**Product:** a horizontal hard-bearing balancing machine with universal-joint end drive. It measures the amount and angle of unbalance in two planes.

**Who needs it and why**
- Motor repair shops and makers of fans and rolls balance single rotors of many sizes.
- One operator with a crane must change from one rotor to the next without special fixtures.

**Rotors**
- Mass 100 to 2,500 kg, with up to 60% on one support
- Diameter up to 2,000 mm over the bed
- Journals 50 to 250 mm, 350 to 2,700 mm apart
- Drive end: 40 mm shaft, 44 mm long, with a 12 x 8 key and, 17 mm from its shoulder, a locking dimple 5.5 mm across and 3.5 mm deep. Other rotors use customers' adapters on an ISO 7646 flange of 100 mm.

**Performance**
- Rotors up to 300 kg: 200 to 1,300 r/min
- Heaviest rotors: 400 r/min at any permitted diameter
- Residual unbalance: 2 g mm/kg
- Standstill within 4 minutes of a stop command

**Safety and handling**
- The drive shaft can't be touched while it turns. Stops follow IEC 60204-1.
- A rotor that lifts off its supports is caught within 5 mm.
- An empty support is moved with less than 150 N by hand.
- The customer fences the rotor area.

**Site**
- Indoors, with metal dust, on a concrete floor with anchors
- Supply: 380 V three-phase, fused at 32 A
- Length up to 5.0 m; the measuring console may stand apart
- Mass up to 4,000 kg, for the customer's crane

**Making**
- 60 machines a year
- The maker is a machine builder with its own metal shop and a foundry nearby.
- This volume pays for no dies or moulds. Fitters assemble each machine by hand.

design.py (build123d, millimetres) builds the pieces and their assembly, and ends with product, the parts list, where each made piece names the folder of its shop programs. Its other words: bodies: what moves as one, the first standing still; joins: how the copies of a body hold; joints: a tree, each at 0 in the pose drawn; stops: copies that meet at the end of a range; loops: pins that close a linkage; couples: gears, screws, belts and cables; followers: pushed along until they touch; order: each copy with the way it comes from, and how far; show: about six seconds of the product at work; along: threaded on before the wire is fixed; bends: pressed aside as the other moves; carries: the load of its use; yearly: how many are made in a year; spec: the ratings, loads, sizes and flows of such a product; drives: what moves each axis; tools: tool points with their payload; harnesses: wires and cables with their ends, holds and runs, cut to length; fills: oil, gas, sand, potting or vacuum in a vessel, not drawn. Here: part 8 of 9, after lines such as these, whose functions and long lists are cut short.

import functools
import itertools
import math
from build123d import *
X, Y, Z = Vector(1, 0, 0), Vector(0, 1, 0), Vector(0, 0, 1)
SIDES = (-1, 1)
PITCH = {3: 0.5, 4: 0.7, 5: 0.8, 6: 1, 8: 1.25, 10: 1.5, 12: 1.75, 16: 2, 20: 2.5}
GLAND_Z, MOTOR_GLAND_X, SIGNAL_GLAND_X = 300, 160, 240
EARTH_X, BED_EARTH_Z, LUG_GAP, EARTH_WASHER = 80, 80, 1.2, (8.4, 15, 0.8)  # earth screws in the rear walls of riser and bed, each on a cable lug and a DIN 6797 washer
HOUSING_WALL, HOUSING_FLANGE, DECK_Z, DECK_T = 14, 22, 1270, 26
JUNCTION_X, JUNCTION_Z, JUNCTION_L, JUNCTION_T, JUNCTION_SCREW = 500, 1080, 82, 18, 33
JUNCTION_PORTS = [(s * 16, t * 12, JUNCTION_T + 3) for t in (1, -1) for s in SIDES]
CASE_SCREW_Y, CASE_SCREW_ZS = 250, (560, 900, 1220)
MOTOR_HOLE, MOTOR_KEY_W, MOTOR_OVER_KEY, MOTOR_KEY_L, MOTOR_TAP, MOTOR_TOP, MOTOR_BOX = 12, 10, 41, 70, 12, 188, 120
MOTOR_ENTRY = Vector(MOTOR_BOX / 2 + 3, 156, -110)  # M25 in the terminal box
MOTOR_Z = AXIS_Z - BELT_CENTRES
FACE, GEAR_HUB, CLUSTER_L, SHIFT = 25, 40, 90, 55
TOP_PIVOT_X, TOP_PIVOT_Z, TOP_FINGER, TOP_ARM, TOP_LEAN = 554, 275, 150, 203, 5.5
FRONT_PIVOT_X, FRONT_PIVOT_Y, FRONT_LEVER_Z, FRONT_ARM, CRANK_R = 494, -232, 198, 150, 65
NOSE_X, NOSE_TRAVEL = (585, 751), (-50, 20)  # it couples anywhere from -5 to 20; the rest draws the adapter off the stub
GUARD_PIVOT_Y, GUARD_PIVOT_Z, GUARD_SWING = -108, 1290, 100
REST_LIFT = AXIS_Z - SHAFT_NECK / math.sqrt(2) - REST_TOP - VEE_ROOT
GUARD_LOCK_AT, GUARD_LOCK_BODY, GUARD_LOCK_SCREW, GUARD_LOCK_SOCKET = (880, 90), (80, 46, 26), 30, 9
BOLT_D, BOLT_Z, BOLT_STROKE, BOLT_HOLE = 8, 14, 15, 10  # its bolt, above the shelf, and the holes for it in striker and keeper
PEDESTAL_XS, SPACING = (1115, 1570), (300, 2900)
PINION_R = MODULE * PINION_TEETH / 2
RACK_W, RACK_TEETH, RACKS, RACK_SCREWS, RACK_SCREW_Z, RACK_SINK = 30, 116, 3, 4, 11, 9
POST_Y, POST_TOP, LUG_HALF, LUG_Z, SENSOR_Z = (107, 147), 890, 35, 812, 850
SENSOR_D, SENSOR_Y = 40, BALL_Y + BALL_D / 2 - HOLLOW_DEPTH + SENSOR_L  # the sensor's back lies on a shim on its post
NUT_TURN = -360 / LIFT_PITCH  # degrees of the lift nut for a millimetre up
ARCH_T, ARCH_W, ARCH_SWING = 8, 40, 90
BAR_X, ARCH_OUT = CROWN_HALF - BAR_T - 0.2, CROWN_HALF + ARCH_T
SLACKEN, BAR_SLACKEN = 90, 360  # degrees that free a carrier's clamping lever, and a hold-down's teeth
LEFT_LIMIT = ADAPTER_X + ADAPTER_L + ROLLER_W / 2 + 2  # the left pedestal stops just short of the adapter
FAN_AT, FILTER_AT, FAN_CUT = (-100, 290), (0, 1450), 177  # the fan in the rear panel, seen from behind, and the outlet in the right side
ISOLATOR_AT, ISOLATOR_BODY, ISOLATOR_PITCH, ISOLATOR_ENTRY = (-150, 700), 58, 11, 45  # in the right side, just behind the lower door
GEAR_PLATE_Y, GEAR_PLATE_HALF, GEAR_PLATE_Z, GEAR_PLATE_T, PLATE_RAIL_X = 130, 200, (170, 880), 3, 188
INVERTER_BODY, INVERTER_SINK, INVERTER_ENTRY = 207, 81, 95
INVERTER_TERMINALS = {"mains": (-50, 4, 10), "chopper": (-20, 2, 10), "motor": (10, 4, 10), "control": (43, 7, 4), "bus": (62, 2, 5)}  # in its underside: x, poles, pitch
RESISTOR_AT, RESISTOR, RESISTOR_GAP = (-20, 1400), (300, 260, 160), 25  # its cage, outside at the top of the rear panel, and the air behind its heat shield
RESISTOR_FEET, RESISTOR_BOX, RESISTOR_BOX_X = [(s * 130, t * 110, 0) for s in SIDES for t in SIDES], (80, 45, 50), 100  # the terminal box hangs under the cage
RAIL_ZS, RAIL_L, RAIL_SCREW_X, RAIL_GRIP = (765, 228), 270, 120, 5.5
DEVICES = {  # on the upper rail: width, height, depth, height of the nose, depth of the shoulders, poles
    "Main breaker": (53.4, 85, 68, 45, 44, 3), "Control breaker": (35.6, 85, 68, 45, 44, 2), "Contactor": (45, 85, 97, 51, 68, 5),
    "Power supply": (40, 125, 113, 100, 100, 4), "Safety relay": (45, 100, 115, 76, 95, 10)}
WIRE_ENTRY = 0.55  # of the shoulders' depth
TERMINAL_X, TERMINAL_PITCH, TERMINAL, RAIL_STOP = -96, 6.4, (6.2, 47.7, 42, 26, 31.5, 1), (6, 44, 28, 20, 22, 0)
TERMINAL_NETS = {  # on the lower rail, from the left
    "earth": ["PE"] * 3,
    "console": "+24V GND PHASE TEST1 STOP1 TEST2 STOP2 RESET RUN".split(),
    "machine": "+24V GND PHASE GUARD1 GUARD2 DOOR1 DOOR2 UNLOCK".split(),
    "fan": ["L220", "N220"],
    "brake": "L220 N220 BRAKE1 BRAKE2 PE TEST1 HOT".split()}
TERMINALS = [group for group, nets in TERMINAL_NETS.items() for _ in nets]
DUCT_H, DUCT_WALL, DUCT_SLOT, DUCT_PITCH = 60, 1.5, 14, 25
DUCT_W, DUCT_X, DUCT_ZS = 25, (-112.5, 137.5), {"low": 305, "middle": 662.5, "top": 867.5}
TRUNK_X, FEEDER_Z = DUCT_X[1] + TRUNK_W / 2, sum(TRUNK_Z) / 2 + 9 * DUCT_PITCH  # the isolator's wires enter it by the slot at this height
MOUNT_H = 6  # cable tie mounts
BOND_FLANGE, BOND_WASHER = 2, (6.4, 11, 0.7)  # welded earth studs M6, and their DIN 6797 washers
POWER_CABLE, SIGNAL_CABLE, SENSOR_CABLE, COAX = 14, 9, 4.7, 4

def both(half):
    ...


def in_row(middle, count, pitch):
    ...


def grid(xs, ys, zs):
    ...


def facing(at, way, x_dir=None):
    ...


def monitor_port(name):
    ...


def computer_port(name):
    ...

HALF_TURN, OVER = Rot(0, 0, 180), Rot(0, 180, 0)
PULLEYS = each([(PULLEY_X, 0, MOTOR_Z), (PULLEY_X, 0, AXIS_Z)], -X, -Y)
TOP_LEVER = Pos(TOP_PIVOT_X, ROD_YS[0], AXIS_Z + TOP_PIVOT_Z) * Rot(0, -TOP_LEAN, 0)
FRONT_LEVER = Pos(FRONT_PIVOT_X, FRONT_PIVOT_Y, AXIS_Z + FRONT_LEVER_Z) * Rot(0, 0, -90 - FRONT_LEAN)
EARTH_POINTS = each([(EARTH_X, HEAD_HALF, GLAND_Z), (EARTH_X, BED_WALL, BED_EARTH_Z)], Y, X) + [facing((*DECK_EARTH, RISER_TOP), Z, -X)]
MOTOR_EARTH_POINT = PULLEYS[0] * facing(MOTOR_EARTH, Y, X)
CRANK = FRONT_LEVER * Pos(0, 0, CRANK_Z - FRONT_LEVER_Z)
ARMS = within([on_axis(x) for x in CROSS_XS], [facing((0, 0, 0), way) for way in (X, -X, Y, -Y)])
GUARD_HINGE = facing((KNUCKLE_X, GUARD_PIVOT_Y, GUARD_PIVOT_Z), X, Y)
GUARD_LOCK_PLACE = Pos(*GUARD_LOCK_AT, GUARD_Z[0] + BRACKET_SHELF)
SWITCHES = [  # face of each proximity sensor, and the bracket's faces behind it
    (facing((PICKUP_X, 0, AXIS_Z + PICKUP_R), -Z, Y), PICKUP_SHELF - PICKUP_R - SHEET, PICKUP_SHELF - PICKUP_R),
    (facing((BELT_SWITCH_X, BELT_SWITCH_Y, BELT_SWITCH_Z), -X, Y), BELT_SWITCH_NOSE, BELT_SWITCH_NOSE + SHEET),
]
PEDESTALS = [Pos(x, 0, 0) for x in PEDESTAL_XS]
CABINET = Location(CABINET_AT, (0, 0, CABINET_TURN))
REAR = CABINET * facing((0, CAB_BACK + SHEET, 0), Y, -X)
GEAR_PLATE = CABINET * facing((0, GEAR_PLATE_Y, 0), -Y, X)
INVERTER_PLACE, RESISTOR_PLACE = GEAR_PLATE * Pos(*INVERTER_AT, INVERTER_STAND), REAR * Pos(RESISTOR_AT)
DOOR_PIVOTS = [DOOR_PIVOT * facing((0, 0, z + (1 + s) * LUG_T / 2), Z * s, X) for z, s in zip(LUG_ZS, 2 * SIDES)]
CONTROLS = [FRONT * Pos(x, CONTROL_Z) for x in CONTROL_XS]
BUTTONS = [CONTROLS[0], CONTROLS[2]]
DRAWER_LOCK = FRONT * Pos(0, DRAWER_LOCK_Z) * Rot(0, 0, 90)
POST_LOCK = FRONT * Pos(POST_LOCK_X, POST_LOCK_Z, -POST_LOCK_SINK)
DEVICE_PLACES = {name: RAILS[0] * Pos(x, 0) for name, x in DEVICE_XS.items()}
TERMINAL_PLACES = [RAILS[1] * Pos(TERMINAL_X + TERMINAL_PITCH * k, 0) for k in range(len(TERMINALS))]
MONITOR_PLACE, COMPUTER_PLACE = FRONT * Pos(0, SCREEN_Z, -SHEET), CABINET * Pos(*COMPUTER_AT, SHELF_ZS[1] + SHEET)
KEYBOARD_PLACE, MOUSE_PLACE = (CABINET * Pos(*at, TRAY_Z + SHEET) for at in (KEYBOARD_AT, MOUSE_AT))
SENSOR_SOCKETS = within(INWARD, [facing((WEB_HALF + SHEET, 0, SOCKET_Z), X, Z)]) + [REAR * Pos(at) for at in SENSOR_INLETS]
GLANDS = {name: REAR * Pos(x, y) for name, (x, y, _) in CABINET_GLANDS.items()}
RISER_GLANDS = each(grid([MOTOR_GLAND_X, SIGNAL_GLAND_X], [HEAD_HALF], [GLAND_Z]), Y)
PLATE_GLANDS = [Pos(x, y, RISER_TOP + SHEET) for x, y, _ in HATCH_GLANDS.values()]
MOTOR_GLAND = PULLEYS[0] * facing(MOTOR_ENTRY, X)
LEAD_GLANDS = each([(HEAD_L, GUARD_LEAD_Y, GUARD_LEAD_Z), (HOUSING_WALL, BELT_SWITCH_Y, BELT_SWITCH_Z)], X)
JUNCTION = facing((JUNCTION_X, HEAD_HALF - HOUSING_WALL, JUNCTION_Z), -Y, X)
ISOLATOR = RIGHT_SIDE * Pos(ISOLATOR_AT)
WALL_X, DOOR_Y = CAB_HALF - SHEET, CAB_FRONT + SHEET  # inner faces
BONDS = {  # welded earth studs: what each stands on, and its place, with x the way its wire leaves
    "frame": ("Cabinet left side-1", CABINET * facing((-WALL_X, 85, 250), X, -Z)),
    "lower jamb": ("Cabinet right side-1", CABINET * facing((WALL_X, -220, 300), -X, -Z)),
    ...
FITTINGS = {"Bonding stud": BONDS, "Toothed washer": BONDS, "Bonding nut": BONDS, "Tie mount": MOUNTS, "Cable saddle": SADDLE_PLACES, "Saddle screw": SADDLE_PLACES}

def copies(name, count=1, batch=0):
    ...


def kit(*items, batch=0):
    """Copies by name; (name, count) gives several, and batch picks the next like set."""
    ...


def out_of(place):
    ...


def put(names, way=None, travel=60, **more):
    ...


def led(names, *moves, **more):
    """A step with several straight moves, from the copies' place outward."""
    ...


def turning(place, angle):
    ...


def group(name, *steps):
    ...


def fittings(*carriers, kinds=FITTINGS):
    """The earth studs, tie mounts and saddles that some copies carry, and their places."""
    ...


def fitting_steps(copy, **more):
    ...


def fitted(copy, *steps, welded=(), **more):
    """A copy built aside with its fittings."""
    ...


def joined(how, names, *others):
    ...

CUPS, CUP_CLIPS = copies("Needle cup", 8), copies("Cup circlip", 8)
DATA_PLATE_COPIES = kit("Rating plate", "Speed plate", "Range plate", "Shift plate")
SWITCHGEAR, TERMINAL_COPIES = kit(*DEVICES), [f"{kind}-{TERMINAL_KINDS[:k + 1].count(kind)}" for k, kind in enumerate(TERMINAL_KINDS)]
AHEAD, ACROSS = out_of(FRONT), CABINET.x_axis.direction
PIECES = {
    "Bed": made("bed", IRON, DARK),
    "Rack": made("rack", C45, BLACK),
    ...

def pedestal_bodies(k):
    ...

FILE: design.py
def shaft_order(name, shaft, gears, key, clip, bearings, *behind_first):
    steps = [put(shaft), put(copies(key, 2), Z)]
    for k, (s, between) in enumerate(zip(SIDES, (behind_first, ()))):
        steps += [put(gears[k], X * s, 300), put(copies(clip, 1, k), X * s, 300), *between, put(bearings[k], X * s, 300)]
    return group(name, *steps)


def switch_order(k, name):
    ahead = out_of(SWITCHES[k][0])
    return [group(f"switch {k + 1}", put(name), put(f"Sensor nut-{2 * k + 2}", ahead)), put(f"@switch {k + 1}", -ahead, 45), put(f"Sensor nut-{2 * k + 1}", ahead, 40)]


def shaft_bearing(k):
    return kit("Shaft bearing inner", "Shaft bearing outer", batch=k)


def with_ring(copy, ring, way, travel):
    name = copy[:-2].lower()
    return [group(name, put(copy), put(f"Shift O-ring-{ring}", -way, travel)), put(f"@{name}", way, travel)]


DIAL_ASIDE = {"Angle dial-1": [45, 0, 0]}

GEARBOX_ORDER = group(
    "gearbox",
    put("Gear case-1"), put("Drain cock-1", -Z), put("Sight glass-1", -X), put(copies("Lid dowel", 2), Z),
    shaft_order("input shaft", "Input shaft-1", kit("Input pinion", "Input gear"), "Input key", "Input circlip", [shaft_bearing(0), shaft_bearing(1)]),
    put("@input shaft", Z, 200), put("Input bore circlip-1", Z, 200),
    shaft_order("spindle", "Spindle-1", kit("Spindle gear", "Bull gear"), "Spindle key", "Spindle circlip",
                [kit("Tail bearing inner", "Tail bearing outer"), kit("Nose bearing inner", "Nose bearing outer")], put("Tail bore circlip-1", -X)),
    put("@spindle", Z, 250),
    led(kit("First cluster", "Second cluster"), X * -SHIFT / 2, Z * 250), put("Layshaft-1", -X, 600), put(shaft_bearing(2), -X), put(shaft_bearing(3), X),
    group("lid", put("Gear lid-1"),
          group("crank", put("Shift crank-1"), put("Crank pin-1", -Z)), *with_ring("Shift shaft-1", 3, Z, 100), put("@crank", -Z, 200), put("Crank cross pin-1", -FRONT_LEVER.y_axis.direction, 40),
          led("Shift dog-1", X * -30, Z * -200), put("Shift dog-2", -Z, 200), put(copies("Shift fork", 2), -Z, 200), *with_ring("First shift rod-1", 1, -X, 600), *with_ring("Second shift rod-1", 2, X, 400),
          put("Dog pin-1", Z, 100), put([*copies("Fork pin", 2), "Dog pin-2"], -Z, 200), *[put(kit("Detent plunger", "Detent ball", batch=k), Z, 100) for k in (0, 1)]),
    put("@lid", Z, 250), put(copies("Lid screw", 8), Z, 250), put(kit("Breather", ("Lid eye bolt", 2), "Tower gasket"), Z),
    group("top lever", put("Top lever-1"), put("Lever ball-1", -out_of(TOP_LEVER), 200)),
    group("tower", put("Lever tower-1"), led("@top lever", Z * 15, out_of(TOP_LEVER) * 200), put("Tower pin-1", Y),
          *[put(name, out_of(TOP_LEVER), 220) for name in kit("Tower O-ring", "Tower cap")], put(copies("Tower cap screw", 4), Z, 20)),
    put("@tower", Z, 150), put(copies("Tower screw", 4), Z, 150), put(copies("Cap gasket", 2), -X, 200), put(["Cap gasket-3", "Spindle gasket-1"], X, 150),
    group("input cap", put("Input cap-1"), put("Input seal-1", X)), put("@input cap", -X, 200),
    group("spindle cap", put("Spindle cap-1"), put("Spindle seal-1", -X)), put("@spindle cap", X, 150),
    put("Blind cap-1", -X), put("Blind cap-2", X), put(copies("Cap screw", 8), -X), put(copies("Cap screw", 14)[8:], X), put("Pulley key-1", Z),
)

HEADSTOCK_ORDER = [
    put("Bed-1"), *fitting_steps("Bed-1"), *[led(copies("Levelling screw", 14)[k::2], Z * 34, Y * 100 * s) for k, s in enumerate(SIDES)],
    *[put(name, Z) for name in copies("Rack", RACKS)], put(copies("Rack screw", RACKS * RACK_SCREWS), Y), put(copies("End stop screw", 2), Z),
    put(copies("Slot stop", 2), -X, LEFT_LIMIT), put(copies("Slot stop screw", 2), Z),
    put(copies("Riser T-nut", 4), -X, 700), group("riser", put("Riser-1"), *fitting_steps("Riser-1"), put(copies("Riser tenon", 2), -Z), put(copies("Mounting dowel", 2), Z)), put("@riser", Z), put(copies("Riser screw", 4), Z, 400),
    put(["Power gland-3", "Signal gland-2", *copies("Earth washer", 2)], Y), put(copies("Earth screw", 2), Y), put("Earth washer-3", Z), put("Earth screw-3", Z),
    group("gland plate", put("Gland plate-1"), put(["Power gland-5", "Signal gland-3"], Z), put(["Power gland nut-3", "Signal gland nut-2"], -Z)), put("@gland plate", Z), put(copies("Gland plate screw", 4), Z),
    put(copies("Jack stud", 4), Z), put(copies("Jack nut", 4), Z, 220), put(copies("Jack nut", 4, 1), Z, 100), put("Motor plate-1", Z, 100), put(copies("Jack nut", 4, 2), Z),
    put("Housing-1", Z, 300), *[led(copies(name, 4)[k::2], Z * 250, Y * -150 * s, X * 700) for name in ("Housing washer", "Housing screw") for k, s in enumerate(SIDES)],
    put(copies("Mounting dowel", 2, 1), Z, 100), put("Lead gland-1", X), led("Lead gland-2", X * 400, Z * 200, X * 300),
    *[led(name, out_of(place) * 150, Z * 100 if place.position.Z > DECK_Z else X * 300) for name, place in fittings("Housing-1").items()],
    put("Junction box-1", -Y, 800), put(copies("Junction box screw", 2), -Y, 800),
    group("motor", put(kit("Motor housing", "Motor cowl", "Motor shaft")), *[led(name, Z * 15, Y * -100) for name in kit("Motor earth washer", "Motor earth screw")]),
    put("@motor", -X, 500), led("Power gland-4", Y * -20, X * -200), led(copies("Motor bolt", 4), Z * -47, X * 360, Z * 100, X * 300),
    *[led(copies(name, 4)[k::2], Z * 15, Y * 30 * s, X * -400) for name in ("Motor washer", "Motor nut") for k, s in enumerate(SIDES)],
    GEARBOX_ORDER, put("@gearbox", Z, 200), *[led(copies("Gear case screw", 4)[k::2], Z * 42, Y * 28 * s, Z * 400) for k, s in enumerate(SIDES)], put(copies("Hood pillar", 4), Z, 100),
    group("belt drive", put(copies("V-belt", 3)), *[led(name, Z * -200 * s, X * 150) for name, s in zip(kit("Motor pulley", "Input pulley"), SIDES)]),
    put("@belt drive", -X, 100), put(copies("Pulley washer", 2), -X), put(copies("Pulley bolt", 2), -X),  # the jack nuts then tension the belts
    # Each bare cross is tilted into the eyes of its two yokes and lies loose there until the cups are pressed in
    group("universal shaft", put(kit("Double yoke", ("Joint cross", 2), ("Flange yoke", 2))),
          *[put(copy, out_of(arm)) for arm, *pair in zip(ARMS, CUPS, CUP_CLIPS) for copy in pair],
          put("Spindle nose-1", -X), put(copies("Flange screw", 6), -X, 200)),
    put("Angle dial-1", X), put("@universal shaft", X, 200), put("Drive key-1", Z, aside=DIAL_ASIDE),
    group("pickup", put("Pickup bracket-1"), *switch_order(0, "Phase pickup-1")), put("@pickup", Z, 200), led(copies("Pickup screw", 2), X * 32, Z * 200, aside=DIAL_ASIDE), put("Nose lock screw-1", -Y), put("Dial screw-1", -Z),
    group("bracket", put("Guard bracket-1"), *fitting_steps("Guard bracket-1"), put(kit("Guard lock", "Guard lock bolt"), Z), put(copies("Guard lock screw", 2), Z),
          group("rest", put("Shaft rest-1"), put("Rest vee-1", Z)), put("@rest", Z, 150), put("Rest screw-1", -Y, 120), put("Rest knob-1", -Z), put("Throat plate-1", Z), put(copies("Throat plate screw", 2), Z)),
    put("@bracket", X, 450), put(copies("Bracket screw", 4), X),
]

COVER_ORDER = [
    group("guard", put("Shaft guard-1"), put("Guard back-1", -Z), put(copies("Striker nut", 2), -Y), put("Guard knuckle-1", -Z), put("Guard rib-1", X, 300), put("Guard end-1", X),
          put("Guard pivot-1", -X, 150), put("Guard stop pin-1", Y, 40), put("Guard friction screw-1", Z, 40)),
    led("@guard", X * 28, Y * -400, turn=turning(GUARD_HINGE, GUARD_SWING)), led("Guard pivot pin-1", X * -26, Y * -130, Z * 400), led("Guard pivot nut-1", X * -13, Y * -130, Z * 400),
    put("Guard striker-1", Y), put(copies("Striker screw", 2), Y), put("Bolt keeper-1", Y), put(copies("Keeper screw", 2), -Z),
    put("Hinge cover-1", -Z), put(copies("Hinge cover screw", 2), -Z),
    group("hood", put("Hood-1"), put("Hood belt end-1", -X), put("Hood end-1", X), put(copies("Shroud nut", 4), -X), put("Dial pointer-1", X), put(DATA_PLATE_COPIES, -Y), put("Front apron-1", Y), put("Top apron-1", -Z),
          put("Dial shroud-1", X), put(copies("Shroud screw", 4), X), put("Dial pane-1", -Y), put(copies("Pane screw", 2), -Y)),
    put("@hood", Z, 600), put(kit(("Hood nut", 4), "Filler cover"), Z), put("Lever knob-1", out_of(TOP_LEVER)),
    *[put(name, FRONT_LEVER.x_axis.direction, 150) for name in ("Front lever-1", "Lever knob-2")],
    group("belt case", put("Belt case end-1"), put(kit("Belt case front", "Belt case rear", "Switch bracket"), Z), put(copies("Belt case nut", 6), -X), put("Belt case end-2", Z), *switch_order(1, "Interlock switch-1"),
          group("belt door", put("Belt door-1"), put(kit("Belt latch barrel", "Belt latch wing"), -X), put("Belt latch nut-1", X)),
          put("Pivot washer-1", -X), put("@belt door", -X), put("Belt door pivot-1", -Z), put("Belt door pivot-2", Z), led(copies("Pivot clip", 2), Y * -100, X * 250), led("Belt latch cam-1", X * 20, Y * 100, X * 250)),
    put("@belt case", -X, 150), *[led(name, X * 27, Z * (MOTOR_Z + 250 - z), Y * -0.4 * y, X * 700) for name, (_, y, z) in zip(copies("Belt case screw", 6), grid([0], both(CASE_SCREW_Y), CASE_SCREW_ZS))],
    put("Inspection panel-1", -Y), put(copies("Panel screw", 6), -Y), put("Louvre panel-1", X), put(copies("Panel screw", 10)[6:], X),
]

CABINET_ORDER = group(
    "cabinet",
    group("lower shelf", put("Lower shelf-1"), led("Buffer nut-1", AHEAD * -10, Z * -40), put(copies("Slide bracket", 2), Z)),
    group("upper shelf", put("Upper shelf-1"), led("Buffer nut-2", AHEAD * -10, Z * 40), put(kit(("Computer nut", 4), ("Standoff", 6)), -Z)),
    *[fitted(side, led(copies("Rear panel nut", 4, k), AHEAD * 10, ACROSS * 60 * SIDES[k]), kinds=["Bonding stud"]) for k, side in enumerate(kit("Cabinet right side", "Cabinet left side"))],
    put("Cabinet floor-1"), put(copies("Plate rail", 2), Z), put(copies("Plate rail nut", 4), -AHEAD), put("@lower shelf", Z),
    put("@cabinet left side", -ACROSS, 100), *[put(name, ACROSS, 100) for name in ("@upper shelf", "Cabinet roof-1", "@cabinet right side")], put(copies("Hinge lug", 4), AHEAD),
    led(copies("Edge guard", 2), Z * 40, AHEAD * -200),
    *[led(name, out_of(place) * 130, AHEAD * -700) for name, place in fittings(*kit("Cabinet left side", "Cabinet right side"), kinds=["Toothed washer", "Bonding nut"]).items()],
    *[led(name, out_of(place) * 30, AHEAD * -65, out_of(place) * 100, AHEAD * -700) for name, place in fittings(*kit("Cabinet left side", "Cabinet right side"), kinds=["Tie mount"]).items()],
    *[led(name, out_of(place) * 40, AHEAD * -700) for name, place in fittings("Upper shelf-1").items()],
    *[put(kit("Castor head", "Castor fork", "Castor wheel", batch=k), -Z) for k in range(4)],
    *[led(copies("Castor nut", 2, k), Z * 40, ACROSS * -100 * s, AHEAD * 600) for k, s in enumerate(SIDES)],
    put(kit(("Lower post", 2), ("Middle post", 2), "Lock post", "Upper post"), AHEAD), put(copies("Door buffer", 2), AHEAD),
    *[led(copies("Post screw", 6, k), AHEAD * -500, ACROSS * -60 * s, AHEAD * -200) for k, s in enumerate(SIDES)],
    *[put(kit("Slide rail", "Slide runner", batch=k), AHEAD, 400) for k in (0, 1)],
    *[led(copies("Slide screw", 2, k), ACROSS * 10 * s, Z * 45, ACROSS * -80 * s, AHEAD * 400) for k, s in enumerate(SIDES)],
    put(kit("Post lock barrel", "Post lock plug"), AHEAD), led("Post lock nut-1", AHEAD * -40, ACROSS * 80, AHEAD * 200),
    led("Computer-1", Z * 30, ACROSS * 60, AHEAD * -500), led(copies("Computer screw", 4), Z * 95, ACROSS * 60, AHEAD * -500),
    *[led(names, Z * 40, ACROSS * -40, AHEAD * -500) for names in ("Measuring board-1", copies("Board screw", 6))],
    put("Outlet filter-1", ACROSS), put(kit("Isolator plate", "Isolator knob"), ACROSS), led("Isolator contacts-1", ACROSS * -120, AHEAD * 300), put(copies("Isolator screw", 4), ACROSS),
    fitted("Mounting plate-1", put(kit(("Inverter pillar", 4), ("DIN rail", 2), ("Duct", 3)), AHEAD), put(kit("Inverter sink", "Inverter"), AHEAD), put(kit(("Inverter screw", 4), ("DIN rail screw", 4)), AHEAD),
           *[put(name, ACROSS, 400) for name in ["Rail stop-1", *SWITCHGEAR, "Rail stop-2", "Rail stop-3", *TERMINAL_COPIES, "Rail stop-4"]],
           put("Upright duct-1", AHEAD, 100), put(copies("Duct screw", 8), AHEAD, 100)),
    put("@mounting plate", AHEAD, 500), put(copies("Mounting plate screw", 4), AHEAD, 500), put(copies("Duct cover", 3), AHEAD, 500), put("Upright duct cover-1", AHEAD, 500),
    put(kit("Lower door seal", "Screen door seal"), AHEAD),
    fitted("Lower door-1", put(kit("Door handle plate", "Door handle"), AHEAD), put("Door handle nut-1", -AHEAD)), put("Pivot washer-2", AHEAD), put("@lower door", AHEAD),
    put("Door pivot-1", -Z, 12), led("Door pivot-2", Z * 12, AHEAD * 100),
    fitted("Screen door-1", put(kit("Monitor", "Monitor screen"), -AHEAD), put(copies("Monitor nut", 4), -AHEAD), *fitting_steps("Monitor-1"),
          *[put(kit("Button body", "Button cap", batch=k), AHEAD) for k in (0, 1)], put(kit("Stop button body", "Stop button head"), AHEAD), put("USB socket-1", AHEAD),
          put(copies("Bezel nut", 4), -AHEAD), put(kit(("Button contacts", 2), "Stop button contacts"), -AHEAD), welded=[put(kit("Lock keeper", ("Monitor stud", 4)), -AHEAD)]),
    put("Pivot washer-3", AHEAD), put("@screen door", AHEAD, 100), led("Door pivot-3", Z * -12, AHEAD * 100), put("Door pivot-4", Z, 12),
    *[led(f"Pivot clip-{k + 3}", ACROSS * -15, out_of(place) * -30, AHEAD * -60, out_of(place) * -rise, AHEAD * -600) for k, (place, rise) in enumerate(zip(DOOR_PIVOTS, (10, 1, 150, 10)))],
    led("Door handle cam-1", AHEAD * -20, ACROSS * 120, Z * -400, AHEAD * -700), led("Post lock cam-1", AHEAD * -60, ACROSS * 80, AHEAD * -600, turn=turning(POST_LOCK, 90)),
    group("drawer", put("Drawer front-1"), put("Drawer tray-1", -AHEAD), put("Drawer pull-1", AHEAD),
          put(kit("Drawer lock barrel", "Drawer lock plug"), AHEAD), put("Drawer lock nut-1", -AHEAD), put([*kit("Keyboard", "Mouse"), *fittings("Drawer tray-1")], Z)),
    put("@drawer", AHEAD, 350), *[led(copies("Runner screw", 2, k), ACROSS * -8 * s, Z * 50, AHEAD * -700) for k, s in enumerate(SIDES)], led("Drawer lock cam-1", AHEAD * -700, turn=turning(DRAWER_LOCK, 90)),
    # The rear panel stays on: the cables are pushed in under the mounting plate, and every terminal is reached through the doors
    fitted("Rear panel-1", put([*kit("Filter fan", "Braking resistor", ("Power gland", 2), "Signal gland"), "Signal gland-4", *copies("Sensor socket", 2, 1)], -AHEAD, 110),
          put([*kit(("Resistor screw", 4), ("Power gland nut", 2), "Signal gland nut"), "Signal gland nut-3", *copies("Socket nut", 2, 1)], AHEAD), welded=[put(copies("Resistor guard nut", 4), AHEAD)]),
    put("@rear panel", -AHEAD, 100), put(copies("Rear panel screw", 8), -AHEAD),
    group("resistor guard", put("Resistor guard-1"), *[put(side, ACROSS * -s) for side, s in zip(copies("Resistor guard side", 2), SIDES)]),
    put("@resistor guard", -AHEAD, 250), put(copies("Resistor guard screw", 4), -AHEAD, 250),
)

LATCH_PULL, CRANE_LIFT = 2 * ARCH_OUT + 10, 750
WASHER_LIFT, DOG_TURN = PITCH[10] * BAR_SLACKEN / 360, 4 * 360  # four turns draw a dog point clear of its seat
UNCOUPLED = {"nose lock": 360, "adapter lock": DOG_TURN}
DRAWN_BACK = {**UNCOUPLED, "nose": NOSE_TRAVEL[0]}  # only off the rotor's stub can the universal shaft bend
UNLOADING = {"guard bolt": BOLT_STROKE, "guard": GUARD_SWING, **DRAWN_BACK, "latch 1": LATCH_PULL, "latch 2": LATCH_PULL, "safety frame 1": ARCH_SWING, "safety frame 2": ARCH_SWING}
CHANGE_OVER = [
    ({"guard bolt": BOLT_STROKE, "bar clamp 1": BAR_SLACKEN, "bar clamp 2": BAR_SLACKEN}, 0.2),
    ({"guard": GUARD_SWING, "bar washer 1": WASHER_LIFT, "bar washer 2": WASHER_LIFT, **{f"carrier clamp {n}": SLACKEN for n in range(1, 5)}}, 0.3),
    ({**UNCOUPLED, "shaft rest": REST_LIFT}, 0.2),
    ({"nose": NOSE_TRAVEL[0], "latch 1": LATCH_PULL, "latch 2": LATCH_PULL, "hold-down 1": 40, "hold-down 2": 40}, 0.2),
    ({"safety frame 1": ARCH_SWING, "safety frame 2": ARCH_SWING}, 0.4),
    ({"rotor": 450}, 0.4),
    ({"pedestal 1": 150, "pedestal 2": 600, "ratchet": -math.degrees(600 / PINION_R), "lift nut 1": -80 * NUT_TURN, "lift nut 2": -80 * NUT_TURN}, 0.7),
]
COUPLED = ["Adapter screw-1", "Calibration rotor-1"]  # the rotor holds the universal shaft straight
TRAVERSES = [
    (LEFT_LIMIT - PEDESTAL_XS[0], SPACING[1] - SPACING[0]),
    tuple(PEDESTAL_XS[0] + spacing - PEDESTAL_XS[1] for spacing in SPACING),
]
SHIFTERS = [("first", "top lever", TOP_LEVER * Pos(0, 0, -TOP_FINGER), Y, Z), ("second", "front lever", CRANK * Pos(-CRANK_R, 0, 0), Z, Y)]


def spot(frame, *at):
    return list((frame * Pos(*at)).position)


def wire_end(copy, by, place, **more):
    """The wires leave along the place's z axis, and stand in a row along its x axis."""
    return {"on": copy, "by": by, "at": list(place.position), "out": list(out_of(place)), "row": list(place.x_axis.direction), **more}


def rail_end(copy, place, sizes, side, pitch):
    _, height, _, _, shoulder, _ = sizes
    return wire_end(copy, "ferrule", place * facing((0, side * height / 2, RAIL_GRIP + WIRE_ENTRY * shoulder), Y * side, X), pitch=pitch)


def device(name, side, pins):
    """The named poles, from the left, at the top (side 1) or the bottom of a device on the upper rail."""
    width, *_, poles = DEVICES[name]
    end = rail_end(f"{name}-1", DEVICE_PLACES[name], DEVICES[name], side, width / poles)
    return {**end, "pins": {pin: list(Vector(end["at"]) + ACROSS * x) for pin, x in zip(pins.split(), in_row(0, poles, width / poles))}}


def terminals(name, side):
    first, count = TERMINALS.index(name), TERMINALS.count(name)
    return rail_end(TERMINAL_COPIES[first + count // 2], TERMINAL_PLACES[first] * Pos((count - 1) / 2 * TERMINAL_PITCH, 0), TERMINAL, side, TERMINAL_PITCH)


def pole(name, net):
    return f"{name}.{TERMINAL_NETS[name].index(net) + 1}"


def inverter(name):
    x, _, pitch = INVERTER_TERMINALS[name]
    return wire_end("Inverter-1", "ferrule", INVERTER_PLACE * facing((x, -INVERTER_BODY / 2, INVERTER_ENTRY), -Y, X), pitch=pitch)


def isolator(side):
    return wire_end("Isolator contacts-1", "ferrule", ISOLATOR * facing((0, side * ISOLATOR_BODY / 2, -ISOLATOR_ENTRY), Y * side, X), pitch=ISOLATOR_PITCH)


def computer(name):
    kind, place = computer_port(name)
    return wire_end("Computer-1", kind, COMPUTER_PLACE * place)


def monitor(name):
    kind, place = monitor_port(name)
    return wire_end("Monitor-1", kind, MONITOR_PLACE * place)


def board(ref):
    return {"board": "Measuring board-1", "ref": ref, "out": list(-AHEAD)}


def button(k):
    return wire_end(f"Button contacts-{k + 1}", "ferrule", BUTTONS[k] * facing((-10, 0, -52), -Z, Y), pitch=28)


def sensor_socket(k, by):
    """The plug before a BNC socket, or the solder cup behind it."""
    return wire_end(f"Sensor socket-{k + 1}", by, SENSOR_SOCKETS[k] * (Pos(0, 0, 14) if by == "BNC" else Pos(0, 0, -12) * OVER))


def sensor_plugs(port, copy, socket, name, pins=4):
    """Field-wired M12 plugs at a sensor's socket and in the junction box."""
    ends = {name: (copy, socket), f"{name} port": ("Junction box-1", JUNCTION * Pos(JUNCTION_PORTS[port]))}
    return {end: wire_end(on, f"M12 {pins}", place, fitted_in_place=True, keyed="marker sleeve") for end, (on, place) in ends.items()}


def sensor_cable(name, *signals, amps=0.05):
    pins = [("+24V", "1", "brown"), ("GND", "3", "blue"), *zip(signals, "425", ("black", "white", "grey"))]
    return {"kind": f"{max(len(pins), 4)}x0.25 cable", "d": SENSOR_CABLE, "from": f"{name} port", "to": name, "cores": [[net, pin, pin, colour, amps] for net, pin, colour in pins]}


def ready_made(kind, d, start, end):
    return {"kind": kind, "d": d, "from": start, "to": end}


def coax(d, k, start, end):
    return {**ready_made("low-noise coax", d, start, end), "cores": cores(0, [f"CHARGE{k + 1}", "GND"], "white black")}


def gland(copy, place):
    return {"by": copy, "at": spot(place, 0, 0, 8), "along": list(out_of(place))}


def ties(d, *names):
    return {name: {"tie": f"{kind}-{k + 1}", "at": spot(place, 0, 0, MOUNT_H + d / 2 + 0.2), "along": list(place.x_axis.direction)}
            for kind in ("Tie mount", "Cable saddle") for k, (name, (_, place)) in enumerate(FITTINGS[kind].items()) if name in names}


def lug(copy, d, place, seat):
    return {"on": copy, "by": f"ring M{d}", "at": spot(place, 0, 0, seat), "out": list(place.x_axis.direction), "row": list(out_of(place))}


def bond(name):
    return lug(f"Bonding stud-{list(BONDS).index(name) + 1}", 6, BONDS[name][1], BOND_FLANGE)


def earth_lead(name, start, end, *way, mm2=6):
    return {"name": name, "ends": {"start": start, "end": end}, "holds": ties(5, *way), "runs": [["start", *way, "end"]], "wires": [["PE", "start.1", "end.1", f"{mm2} mm2 green-yellow flex"]]}


def lying(d, *points):
    """Points of a cable on the floor; a third number is the height of what it crosses there."""
    return [[x, y, d / 2 + sum(over)] for x, y, *over in points]


def cores(amps, nets, colours):
    return [[net, str(pin), str(pin), colour, 0 if net == "PE" else amps] for pin, (net, colour) in enumerate(zip(nets, colours.split()), 1)]


def chain(net, wire, amps, *pins):
    """One wire from each pin to the next; two at one pin share a twin ferrule."""
    return [[net, start, end, wire, amps] for start, end in itertools.pairwise(pins)]


def in_duct(level, x, aside=0, raised=0):
    return spot(GEAR_PLATE, x, DUCT_ZS[level] + aside * DUCT_W / 2, DUCT_H / 2 + raised)


def dressed(*via):
    return {"via": list(via), "dressed": True}


def wrapped(*via):
    return {"via": list(via), "cover": "spiral"}


def armoured(*via):
    """A lead that trails on the floor behind its pedestal."""
    return {"via": list(via), "cover": "conduit 7"}


def ducted(level, *via):
    return {**dressed(*via), "in": f"Duct-{list(DUCT_ZS).index(level) + 1}" if level in DUCT_ZS else "Upright duct-1"}


BREAKOUTS = {  # where wires leave the ducts: the slot's x, and the ends below (-1) and above it
    "top": {-50: {"control in": -1}, 0: {"contactor in": -1}, 50: {"supply out": -1}, 100: {"relay top": -1}},
    "middle": {-50: {"control out": 1}, 0: {"contactor out": 1}, 50: {"supply in": 1}, 100: {"relay bottom": 1}},
    "low": {-50: {"console": -1}, 0: {"machine": -1, "mains": 1}, 25: {"fan": -1, "chopper": 1}, 50: {"brake": -1}, 100: {"control": 1}},
}
LINE, NEUTRAL, EARTH = (f"6 mm2 {colour} 600 V" for colour in ("black", "blue", "green-yellow"))
LINE_220, NEUTRAL_220, EARTH_220 = (f"1.5 mm2 {colour} 600 V" for colour in ("red", "blue", "green-yellow"))
BEFORE_REAR_PANEL = "Drawer lock cam-1"
SWITCH_SOCKET = Pos(0, 0, -60) * OVER
DEEP_ENDS = {**dict.fromkeys(INVERTER_TERMINALS, 8), "supply in": 14}  # their wires leave the duct so much nearer its cover
PLUS, MINUS, SIGNAL = "0.75 mm2 violet", "0.75 mm2 white", "0.5 mm2 grey"

# Supplies: 380 V three-phase, 32 A, from the works by the supply cable to the isolator, then the main breaker;
#   220 V, 6 A, from the control breaker; 24 V, 5 A, from the power supply, and by a 1 A fuse to the machine's sensors.
# Motor, 15 A: contactor, inverter, motor cable. Braking resistor, 760 V, 7 A: the inverter's chopper, by the brake cable, which also takes 220 V to its blower and brings its thermal switch to the safety relay.
# Earth: terminals, cabinet, doors and rear panel; by the motor cable to the motor, and on to riser and bed.
# Cabinet fan: 220 V by the fan cable. Computer, monitor and measuring board: 24 V by the console loom. The inverter's control card has 24 V of its own, and reports with the contactor open.
# Stop button (console loom), guard lock and belt door switch (their leads, junction box, signal cable): safety relay, for a stop of category 1 (IEC 60204-1).
#   QUICK falls at once, and the inverter brakes with the motor's rated torque. Contactor (DELAY1) and the inverter's torque-off input (DELAY2) stay on
#   until the spindle stands, which the pickup (PHASE) and the inverter (ZERO) must both report, or for 240 s at most.
# Inertia limit: in the first turns of each run the computer finds the rotor's inertia from the inverter's torque and the pickup, and allows no speed or gear
#   at which the rotor holds over 450 kJ (the resistor takes 600) or needs over 200 s to stop. Solid rotors of 3000 kg: 800 across 550 r/min, 1200 390, 1600 290, 2000 230.
# Guard lock, 24 V, 0.3 A: its spring keeps it locked, also without mains. After an ordinary stop, and after switch-on, the idle inverter asks for it to open (REQUEST):
#   at standstill the relay drops DELAY2 alone and draws the bolt (UNLOCK), and the contactor stays in. The belt door takes a key.
# A hot resistor (HOT) drops QUICK and the contactor, so that the mains can't feed a failed chopper. DELAY2 stays on: the inverter lives on the rotor's energy and brakes it to rest.
#   The fault stays until the resistor has cooled and the relay is reset.
# Power button: resets the safety relay, through the contactor's mirror contact. Speed and the ordinary stop: RS-485 from the measuring board.
# Start button (RUN), to relay and inverter: UNLOCK falls, and once the guard reports shut and bolted, DELAY2 returns and the inverter runs up.
# Phase pickup (junction box, signal cable, console loom) and the two force sensors (coaxial leads): measuring board, and by USB to the computer.
PLATE_WIRING = {
    "name": "Mounting plate", "after": "Mounting plate screw-1",
    "ends": {
        "isolator": isolator(1),
        "main in": device("Main breaker", 1, "L1 L2 L3"), "main out": device("Main breaker", -1, "L1 L2 L3"),
        "control in": device("Control breaker", 1, "L N"), "control out": device("Control breaker", -1, "L N"),
        "contactor in": device("Contactor", 1, "L1 L2 L3 A1 A2"), "contactor out": device("Contactor", -1, "L1 L2 L3 NC1 NC2"),
        "supply in": device("Power supply", -1, "L N PE"), "supply out": device("Power supply", 1, "P1 P2 M1 M2"),
        "relay top": device("Safety relay", 1, "A1 A2 TEST1 STOP1 TEST2 STOP2 RESET HOT PHASE RUN"),
        "relay bottom": device("Safety relay", -1, "GUARD1 GUARD2 DOOR1 DOOR2 ZERO REQUEST QUICK DELAY1 DELAY2 UNLOCK"),
        **{name: inverter(name) for name in ("mains", "chopper", "control")},
        **{name: terminals(name, 1) for name in TERMINAL_NETS},
    },
    "holds": {**ties(13, "feeder"), "trunk": {"at": in_duct("middle", TRUNK_X), "along": list(Z)}, "inlet": {"at": spot(GEAR_PLATE, TRUNK_X, FEEDER_Z + DUCT_PITCH, DUCT_H / 2), "along": list(Z)},
              **{f"{level} {x}": {"at": in_duct(level, x), "along": list(ACROSS)} for level, slots in BREAKOUTS.items() for x in slots}},
    "runs": [
        wrapped("isolator", 178, "feeder"),
        dressed("feeder", *[spot(GEAR_PLATE, x, FEEDER_Z, DUCT_H / 2) for x in (WALL_X - 13, TRUNK_X)], "inlet"),
        *[ducted(level, end, in_duct(level, -100, side), in_duct(level, -85), f"{level} -50") for level, end, side in (("top", "main in", -1), ("middle", "main out", 1), ("low", "earth", -1))],
        *[ducted(level, f"{level} {left}", f"{level} {right}") for level, slots in BREAKOUTS.items() for left, right in itertools.pairwise(slots)],
        *[dressed(f"{level} {x}", in_duct(level, x, side, DEEP_ENDS.get(end, 0)), end) for level, slots in BREAKOUTS.items() for x, ends in slots.items() for end, side in ends.items()],
        ducted("upright", "top 100", in_duct("top", TRUNK_X), "inlet"),
        ducted("upright", "inlet", "trunk"),
        ducted("middle", "middle 100", "trunk"),
        ducted("upright", "low 100", in_duct("low", TRUNK_X), "trunk"),
    ],
    "wires": [
        *[wire for n in "123" for wire in (
            [f"1L{n}", f"isolator.{n}", f"main in.L{n}", LINE, 20], [f"2L{n}", f"main out.L{n}", f"contactor in.L{n}", LINE, 20], [f"3L{n}", f"contactor out.L{n}", f"mains.{n}", LINE, 19])],
        ["2L1", "contactor in.L1", "control in.L", LINE, 1],
        ["N", "isolator.4", "control in.N", NEUTRAL, 1],
        ["PE", "isolator.5", "earth.1", EARTH], ["PE", "earth.2", "mains.4", EARTH], ["PE", "earth.3", "supply in.PE", EARTH_220],
        *chain("L220", LINE_220, 1, "supply in.L", "control out.L", "fan.1", pole("brake", "L220")),
        *chain("N220", NEUTRAL_220, 1, "supply in.N", "control out.N", "fan.2", pole("brake", "N220")),
        *[[f"BRAKE{n}", f"chopper.{n}", pole("brake", f"BRAKE{n}"), "2.5 mm2 black 1000 V", 7] for n in "12"],
        ["+24V", "supply out.P1", pole("console", "+24V"), PLUS, 3.2],
        *chain("+24V", PLUS, 0.9, "supply out.P2", "relay top.A1", pole("machine", "+24V"), "control.6"),
        *chain("GND", MINUS, 3.4, "supply out.M1", pole("console", "GND"), pole("machine", "GND"), "control.3"),
        *chain("GND", MINUS, 0.4, "supply out.M2", "relay top.A2", "contactor in.A2"),
        *[[net, f"relay top.{net}", pole("console", net), SIGNAL, 0.02] for net in ("TEST1", "STOP1", "TEST2", "STOP2")],
        ["RESET", pole("console", "RESET"), "contactor out.NC1", SIGNAL, 0.02], ["DROPPED", "contactor out.NC2", "relay top.RESET", SIGNAL, 0.02],
        *[[net, f"relay top.{net}", pole("brake", net), SIGNAL, 0.02] for net in ("TEST1", "HOT")],
        *[[net, f"relay bottom.{net}", pole("machine", net), SIGNAL, 0.02] for net in ("GUARD1", "GUARD2", "DOOR1", "DOOR2", "UNLOCK")],
        ["COIL", "relay bottom.DELAY1", "contactor in.A1", SIGNAL, 0.25],
        ["ENABLE", "relay bottom.DELAY2", "control.2", SIGNAL, 0.02],
        ["QUICK", "relay bottom.QUICK", "control.4", SIGNAL, 0.02],
        ["ZERO", "control.5", "relay bottom.ZERO", SIGNAL, 0.02],
        ["REQUEST", "control.7", "relay bottom.REQUEST", SIGNAL, 0.02],
        *chain("RUN", SIGNAL, 0.02, "relay top.RUN", pole("console", "RUN"), "control.1"),
        *chain("PHASE", SIGNAL, 0.01, pole("console", "PHASE"), pole("machine", "PHASE"), "relay top.PHASE"),
    ],
}

CONSOLE_WIRING = {
    "name": "Console", "after": BEFORE_REAR_PANEL,
    "ends": {
        "console": terminals("console", -1), "bus": inverter("bus"), "computer": computer("power"), "board": board("J1"), "video": computer("screen"), "usb": computer("socket"),
        "monitor": monitor("power"), "screen": monitor("screen"), "power": button(0), "start": button(1),
        "stop": wire_end("Stop button contacts-1", "ferrule", CONTROLS[3] * Pos(0, 0, -47) * OVER,
                         pins={net: spot(CONTROLS[3], at) for net, at in zip(TERMINAL_NETS["console"][3:], grid(both(5), both(14), [-47]))}),
        "socket": wire_end("USB socket-1", "mould", CONTROLS[1] * Pos(0, 0, -24) * OVER),
    },
    "holds": {**ties(10, "plate foot", "plate middle", "plate head", "shelf"), **ties(13, "sill", "hinge"), **ties(6, "door", "door middle", "monitor back"), **ties(4, "side", "door left"),
              "back": {"at": spot(CABINET, 40, 220, 1075), "along": list(Z + AHEAD)}, "front": {"at": spot(CABINET, 48, -155, 1065), "along": list(ACROSS)}},
    "runs": [
        wrapped("console", 130, spot(GEAR_PLATE, -50, 150, 0), "plate foot", 263, "plate middle", 280, "plate head", 400, spot(CABINET, 40, 235, 900), spot(CABINET, 40, 235, 1040), "back", 100, "shelf", 300, "front"),
        ["plate head", 470, spot(GEAR_PLATE, 200, 520, -50), "side", 290, spot(GEAR_PLATE, 180, 310, 90), "bus"],
        ["back", 95, "computer"], ["back", 150, "board"], ["video", 110, "front"], ["usb", 148, "front"],
        wrapped("front", 65, "sill", 320, spot(CABINET, 220, -190, 1130), spot(CABINET, 190, -270, 1165), "hinge"),
        ["hinge", 110, "monitor back", 125, "screen"], ["monitor back", 50, "monitor"], ["hinge", 130, spot(CABINET, 100, -240, 1140), "stop"],
        ["hinge", 72, "door", 62, "door middle", 73, "door left", 130, spot(CABINET, -110, -235, 1130), "power"],
        ["door", 135, spot(CABINET, 25, -235, 1135), "start"], ["door middle", 135, spot(CABINET, -35, -240, 1135), "socket"],
    ],
    "wires": [
        *chain("+24V", PLUS, 3, "board.1", pole("console", "+24V"), "computer.1", "monitor.1", "start.1", "power.1"),
        *chain("GND", MINUS, 3, "board.2", pole("console", "GND"), "computer.2", "monitor.2"),
        ["PHASE", pole("console", "PHASE"), "board.3", SIGNAL, 0.01],
        *[[net, pole("console", net), f"stop.{net}", SIGNAL, 0.02] for net in ("TEST1", "STOP1", "TEST2", "STOP2")],
        ["RESET", pole("console", "RESET"), "power.2", SIGNAL, 0.02],
        ["RUN", pole("console", "RUN"), "start.2", SIGNAL, 0.02],
    ],
    "cables": [{"kind": "2x0.25 screened cable", "d": 4, "from": "bus", "to": "board", "cores": [["RS485A", "1", "4", "white", 0.02], ["RS485B", "2", "5", "brown", 0.02]]},
               ready_made("HDMI cable", 4.5, "video", "screen"), ready_made("USB cable", 3.5, "usb", "socket")],
}

HARNESSES = [
    PLATE_WIRING,
    CONSOLE_WIRING,
    {"name": "Supply",
     "ends": {"isolator": isolator(-1), "works": {"by": "open", "at": [-1330, -60, POWER_CABLE / 2], "out": list(AHEAD)}},
     "holds": {"cabinet": gland("Power gland-2", GLANDS["supply"]), **ties(POWER_CABLE, "supply foot", "supply")},
     "runs": [["works", 575, "cabinet", 815, spot(CABINET, -40, 20, 85), spot(CABINET, 130, -150, 90), "supply foot", 267, "supply", 148, "isolator"]],
     "cables": [{"kind": "5x6 cable", "d": POWER_CABLE, "from": "works", "to": "isolator", "cores": cores(20, ["L1", "L2", "L3", "N", "PE"], "brown black grey blue green-yellow")}]},
    {"name": "Motor",
     "ends": {"inverter": inverter("motor"), "motor": wire_end("Motor housing-1", "ferrule", PULLEYS[0] * facing((20 - MOTOR_BOX / 2, MOTOR_ENTRY.Y, MOTOR_ENTRY.Z), X, -Z), pitch=12)},
     "holds": {"cabinet": gland("Power gland-1", GLANDS["motor"]), "riser": gland("Power gland-3", RISER_GLANDS[0]), "plate": gland("Power gland-5", PLATE_GLANDS[0]), "box": gland("Power gland-4", MOTOR_GLAND)},
     "runs": [["inverter", 455, spot(GEAR_PLATE, 90, GEAR_PLATE_Z[0] - 30), "cabinet"],
              ["cabinet", 2800, [-1000, -200, 70], *lying(POWER_CABLE, (-900, -105), (-700, -60), (-513, 13), (-329, 160), (-289, 333), (-370, 450), (-490, 455), (-542, 357),
                                                          (-480, 250), (-393, 219), (-300, 222, POWER_CABLE), (-197, 250), (-90, 400), (-10, 520)), [120, 560, 110], [MOTOR_GLAND_X, 480, 270], "riser"],
              ["riser", 770, [220, 130, 300], [420, -110, 330], "plate", 800, [450, -185, 650], [330, -230, 880], [150, -210, 930], "box", 106, "motor"]],
     "cables": [{"kind": "4x4 screened cable", "d": POWER_CABLE, "from": "inverter", "to": "motor", "cores": cores(15, ["U", "V", "W", "PE"], "brown black grey green-yellow")}]},
    {"name": "Brake",
     "ends": {"terminals": terminals("brake", -1),
              "resistor": wire_end("Braking resistor-1", "lead", RESISTOR_PLACE * facing((RESISTOR_BOX_X, -RESISTOR[1] / 2 - RESISTOR_BOX[1], RESISTOR_GAP + RESISTOR_BOX[2] / 2), -Y, X))},
     "holds": {"cabinet": gland("Signal gland-4", GLANDS["brake"]), **ties(SIGNAL_CABLE, "brake 1", "brake 2", "brake 3")},
     "runs": [["resistor", 148, "brake 1", 332, "brake 2", 332, "brake 3", 435, spot(REAR, 130, 220, 130), "cabinet", 430, spot(CABINET, -100, 130, 110), spot(CABINET, 0, 70, 110), "terminals"]],
     "cables": [{"kind": "7x1 screened silicone cable 1000 V", "d": SIGNAL_CABLE, "from": "terminals", "to": "resistor",
                 "cores": [[*core[:4], amps] for core, amps in zip(cores(0, TERMINAL_NETS["brake"], "red blue brown black green-yellow grey white"), (0.2, 0.2, 7, 7, 0, 0.02, 0.02))]}]},
    {"name": "Fan", "after": BEFORE_REAR_PANEL,
     "ends": {"terminals": terminals("fan", -1), "fan": wire_end("Filter fan-1", "ferrule", REAR * Pos(FAN_AT) * facing((50, -61.5, -70), -Y, X), pitch=6)},
     "runs": [["terminals", 205, spot(GEAR_PLATE, 45, GEAR_PLATE_Z[0] - 20), "fan"]],
     "cables": [{"kind": "2x0.75 cable", "d": 5.6, "from": "terminals", "to": "fan", "cores": cores(0.1, TERMINAL_NETS["fan"], "brown blue")}]},
    {"name": "Signal",
     "ends": {"terminals": terminals("machine", -1), "box": wire_end("Junction box-1", "lead", JUNCTION * facing((0, -JUNCTION_L / 2, JUNCTION_T / 2), -Y, X))},
     "holds": {"cabinet": gland("Signal gland-1", GLANDS["signal"]), "riser": gland("Signal gland-2", RISER_GLANDS[1]), "plate": gland("Signal gland-3", PLATE_GLANDS[1]), **ties(SIGNAL_CABLE, "signal")},
     "runs": [["terminals", 235, "cabinet"],
              ["cabinet", 2280, [-1060, -260, 80], *lying(SIGNAL_CABLE, (-1050, -90), (-850, 80), (-596, 244), (-515, 300, POWER_CABLE), (-392, 362),
                                                          (-290, 358, POWER_CABLE), (-200, 380), (-100, 520), (60, 620)), [210, 600, 110], [SIGNAL_GLAND_X, 470, 275], "riser"],
              ["riser", 530, [280, 200, 305], [450, 175, 350], "plate", 445, "signal", 145, "box"]],
     "cables": [{"kind": "8x0.5 screened cable", "d": SIGNAL_CABLE, "from": "terminals", "to": "box", "cores": cores(0.4, TERMINAL_NETS["machine"], "brown blue white green yellow grey pink red")}]},
    {"name": "Pickup and guard switch", "after": "Bracket screw-1",
     "ends": {**sensor_plugs(0, "Phase pickup-1", SWITCHES[0][0] * SWITCH_SOCKET, "pickup"),
              **sensor_plugs(1, "Guard lock-1", GUARD_LOCK_PLACE * facing((-GUARD_LOCK_BODY[0] / 2 - GUARD_LOCK_SOCKET, 0, BOLT_Z), -X, Y), "guard", 5)},
     "holds": {"wall": gland("Lead gland-1", LEAD_GLANDS[0]), **ties(2 * SENSOR_CABLE, "deck", "way"), **ties(SENSOR_CABLE, "bracket"), "under deck": {"at": [520, 235, 1190], "along": list(-Z)}},
     "runs": [["pickup", 440, [625, 50, 1585], [615, 150, 1480], "deck", 90, "way", 140, [530, 235, 1260], "under deck", 125, "pickup port"],
              ["guard", 73, "bracket", 82, "wall", 148, [615, 85, 1312], [607, 130, 1308], "deck"], ["under deck", 120, "guard port"]],
     "cables": [sensor_cable("pickup", "PHASE"), sensor_cable("guard", "GUARD1", "GUARD2", "UNLOCK", amps=0.3)]},
    {"name": "Belt door switch", "after": "Belt case screw-6",
     "ends": sensor_plugs(2, "Interlock switch-1", SWITCHES[1][0] * SWITCH_SOCKET, "door"),
     "holds": {"wall": gland("Lead gland-2", LEAD_GLANDS[1]), **ties(SENSOR_CABLE, "floor", "wall 1", "wall 2", "wall 3", "wall 4")},
     "runs": [["door", 125, "wall", 320, "floor", 410, [400, 230, 520], "wall 1", 142, "wall 2", 142, "wall 3", 142, "wall 4", 145, "door port"]],
     "cables": [sensor_cable("door", "DOOR1", "DOOR2")]},
    *[{"name": f"Force sensor {k + 1}", "after": f"@socket {k + 1}",
       "ends": {"sensor": wire_end(f"Force sensor-{k + 1}", "lead", place * facing((0, SENSOR_Y - 16, SENSOR_Z - SENSOR_D / 2), -Z, X)), "socket": sensor_socket(k, "solder")},
       "runs": [["sensor", 115, "socket"]], "cables": [coax(2, k, "sensor", "socket")]} for k, place in enumerate(PEDESTALS)],
    {"name": "Sensor leads",
     "ends": {**{side: {**sensor_socket(k, "BNC"), "exit": list(Y)} for k, side in enumerate(("left", "right"))},
              **{f"{side} inlet": {**sensor_socket(k, "BNC"), "keyed": "marker sleeve"} for k, side in enumerate(("left", "right"), 2)}},
     "holds": {"pair": {"at": spot(REAR, -168, 1050, 70), "along": list(-Z)}, **ties(2 * COAX, "bed 1", "bed 2", "bed 3", "bed 4"), **ties(COAX, "bed 5", "base 1", "base 2", "pedestal 1", "pedestal 2")},
     "runs": [["left inlet", 142, "pair"], ["right inlet", 142, "pair"],
              ["pair", 2850, spot(REAR, -200, 100, 70), *lying(2 * COAX, (-700, -90), (-505, -12), (-312, 135), (-180, 222), (-60, 385), (40, 445)), "bed 1", 606, "bed 2", 606, "bed 3", 606, "bed 4"],
              armoured("bed 4", 2500, *lying(3 * COAX, (2750, 560), (2500, 800), (1400, 760)), [PEDESTAL_XS[0], 560, 60], "base 1"), ["bed 4", 606, "bed 5"],
              armoured("bed 5", 2750, *lying(3 * COAX, (3350, 600), (3050, 880), (1850, 860)), [PEDESTAL_XS[1], 560, 60], "base 2"),
              *[[f"base {k + 1}", 404, f"pedestal {k + 1}", 417, [PEDESTAL_XS[k] - 60 * SIDES[k], 290, 785], side] for k, side in enumerate(("left", "right"))]],
     "cables": [coax(COAX, k, f"{side} inlet", side) for k, side in enumerate(("left", "right"))]},
    *[{"name": f"Sensor inlet {k + 1}", "after": BEFORE_REAR_PANEL,
       "ends": {"socket": sensor_socket(k + 2, "solder"), "board": {**board(f"J{k + 3}"), "keyed": "marker sleeve"}},
       "runs": [["socket", 260, "board"]], "cables": [coax(2.8, k, "socket", "board")]} for k in (0, 1)],
    {"name": "Board link", "after": BEFORE_REAR_PANEL, "ends": {"board": board("J2"), "computer": computer("board")},
     "runs": [["board", 360, spot(CABINET, 40, 240, 1140), "computer"]], "cables": [ready_made("USB cable", 4, "board", "computer")]},
    {"name": "Keyboard and mouse", "after": BEFORE_REAR_PANEL,
     "ends": {"keyboard": wire_end("Keyboard-1", "mould", KEYBOARD_PLACE * facing((0, 60, 8), Y, X)), "mouse": wire_end("Mouse-1", "mould", MOUSE_PLACE * facing((0, 50, 8), Y, X)),
              **{f"{name} port": computer(name) for name in ("keyboard", "mouse")}},
     "holds": ties(5.5, "drawer", "under shelf"),
     "runs": [["keyboard", 148, "drawer", 600, spot(CABINET, 55, 40, 1000), spot(CABINET, 20, 200, 950), spot(CABINET, -110, 60, 990), "under shelf", 148, spot(CABINET, -145, 240, 1055), "keyboard port"],
              ["mouse", 200, "drawer"], ["under shelf", 148, spot(CABINET, -125, 240, 1055), "mouse port"]],
     "cables": [ready_made("USB cable", 3, name, f"{name} port") for name in ("keyboard", "mouse")]},
    earth_lead("Frame earth", rail_end("Earth terminal-1", TERMINAL_PLACES[0], TERMINAL, -1, TERMINAL_PITCH), bond("frame"), 75, "earth", 150),
    earth_lead("Lower door earth", bond("lower jamb"), bond("lower door"), 220),
    earth_lead("Screen door earth", bond("upper jamb"), bond("screen door"), 215, mm2=2.5),
    earth_lead("Rear panel earth", bond("rear jamb"), bond("rear panel"), 260),
    earth_lead("Machine earth", lug("Motor earth screw-1", 6, MOTOR_EARTH_POINT, BOND_WASHER[2]), lug("Earth screw-3", 8, EARTH_POINTS[2], EARTH_WASHER[2]), 310, [165, -200, 662], [172, -250, 600]),
    earth_lead("Bed earth", *[lug(f"Earth screw-{k + 1}", 8, place * HALF_TURN, EARTH_WASHER[2]) for k, place in enumerate(EARTH_POINTS[:2])], 340, [0, 365, 270], [-10, 415, 150], mm2=10),
]

product = {
    "name": "Universal-joint dynamic balancing machine, 3000 kg",
    "yearly": 60,
    "pieces": PIECES,
    "bodies": {
        "frame": ["Bed-1"],
        "motor": kit("Motor shaft", "Motor pulley", "Pulley washer", "Pulley bolt"),
        "input shaft": [*kit("Input shaft", "Input pulley", "Pulley key", "Input pinion", "Input gear", ("Input key", 2), ("Input circlip", 2), ("Shaft bearing inner", 2)), "Pulley washer-2", "Pulley bolt-2"],
        "layshaft": ["Layshaft-1", *copies("Shaft bearing inner", 2, 1)],
        "first cluster": ["First cluster-1"],
        "second cluster": ["Second cluster-1"],
        "first fork": ["First shift rod-1", *kit("Shift fork", "Shift dog", "Fork pin", "Dog pin", "Shift O-ring")],
        "second fork": ["Second shift rod-1", *kit("Shift fork", "Shift dog", "Fork pin", "Dog pin", "Shift O-ring", batch=1)],
        "first detent": ["Detent ball-1"],
        "second detent": ["Detent ball-2"],
        "top lever": kit("Top lever", "Lever ball", "Lever knob"),
        "front lever": [*kit("Shift shaft", "Shift crank", "Crank cross pin", "Crank pin", "Front lever"), "Lever knob-2", "Shift O-ring-3"],
        "spindle": kit("Spindle", "Spindle gear", "Bull gear", ("Spindle key", 2), ("Spindle circlip", 2), "Tail bearing inner", "Nose bearing inner", "Drive key", "Angle dial", "Dial screw"),
        "nose lock": ["Nose lock screw-1"],
        "nose": kit("Spindle nose", "Flange yoke", ("Flange screw", 6), ("Needle cup", 2), ("Cup circlip", 2)),
        "first cross": kit("Joint cross"),
        "universal shaft": ["Double yoke-1", *CUPS[2:4], *CUPS[6:], *CUP_CLIPS[2:4], *CUP_CLIPS[6:]],
        "second cross": kit("Joint cross", batch=1),
        "coupling": ["Adapter-1", *kit("Flange yoke", ("Flange screw", 6), batch=1), *CUPS[4:6], *CUP_CLIPS[4:6]],
        "adapter lock": ["Adapter screw-1"],
        "rotor": kit("Calibration rotor", "Rotor key", "Test weight"),
        "guard": kit("Shaft guard", "Guard back", "Guard rib", "Guard end", "Guard knuckle", "Guard friction screw", "Guard striker", ("Striker screw", 2), ("Striker nut", 2)),
        "guard bolt": ["Guard lock bolt-1"],
        "shaft rest": kit("Shaft rest", "Rest vee", "Rest knob"),
        **pedestal_bodies(0),
        **pedestal_bodies(1),
        "socket": ["Ratchet socket-1"],
        "ratchet": ["Ratchet-1"],
        "belt door": kit("Belt door", "Belt latch barrel", "Belt latch nut"),
        "belt latch": kit("Belt latch wing", "Belt latch cam"),
        "lower door": kit("Lower door", "Door handle plate", "Door handle nut") + [*fittings("Lower door-1")],
        "door handle": kit("Door handle", "Door handle cam"),
        "screen door": kit("Screen door", "Lock keeper", "Monitor", "Monitor screen", ("Monitor stud", 4), ("Monitor nut", 4), ("Button body", 2), ("Button contacts", 2),
                           "Stop button body", "Stop button contacts", "USB socket", ("Bezel nut", 4))
        + [*fittings("Screen door-1", "Monitor-1")],
        "post lock": kit("Post lock plug", "Post lock cam"),
        "power button": ["Button cap-1"],
        "start button": ["Button cap-2"],
        "stop button": ["Stop button head-1"],
        "isolator": ["Isolator knob-1"],
        "drawer": kit("Drawer front", "Drawer tray", "Drawer pull", "Drawer lock barrel", "Drawer lock nut", ("Slide runner", 2), ("Runner screw", 4), "Keyboard", "Mouse") + [*fittings("Drawer tray-1")],
        "drawer lock": kit("Drawer lock plug", "Drawer lock cam"),
        **{f"castor {n}": [f"Castor fork-{n}"] for n in range(1, 5)},
        **{f"castor wheel {n}": [f"Castor wheel-{n}"] for n in range(1, 5)},
    },
    "joins": [
        *joined("weld", kit("Hood belt end", "Hood end"), "Hood-1"),
        ["Dial pointer-1", "Hood end-1", "weld"],
        *joined("press", copies("Shroud nut", 4), "Hood end-1"),
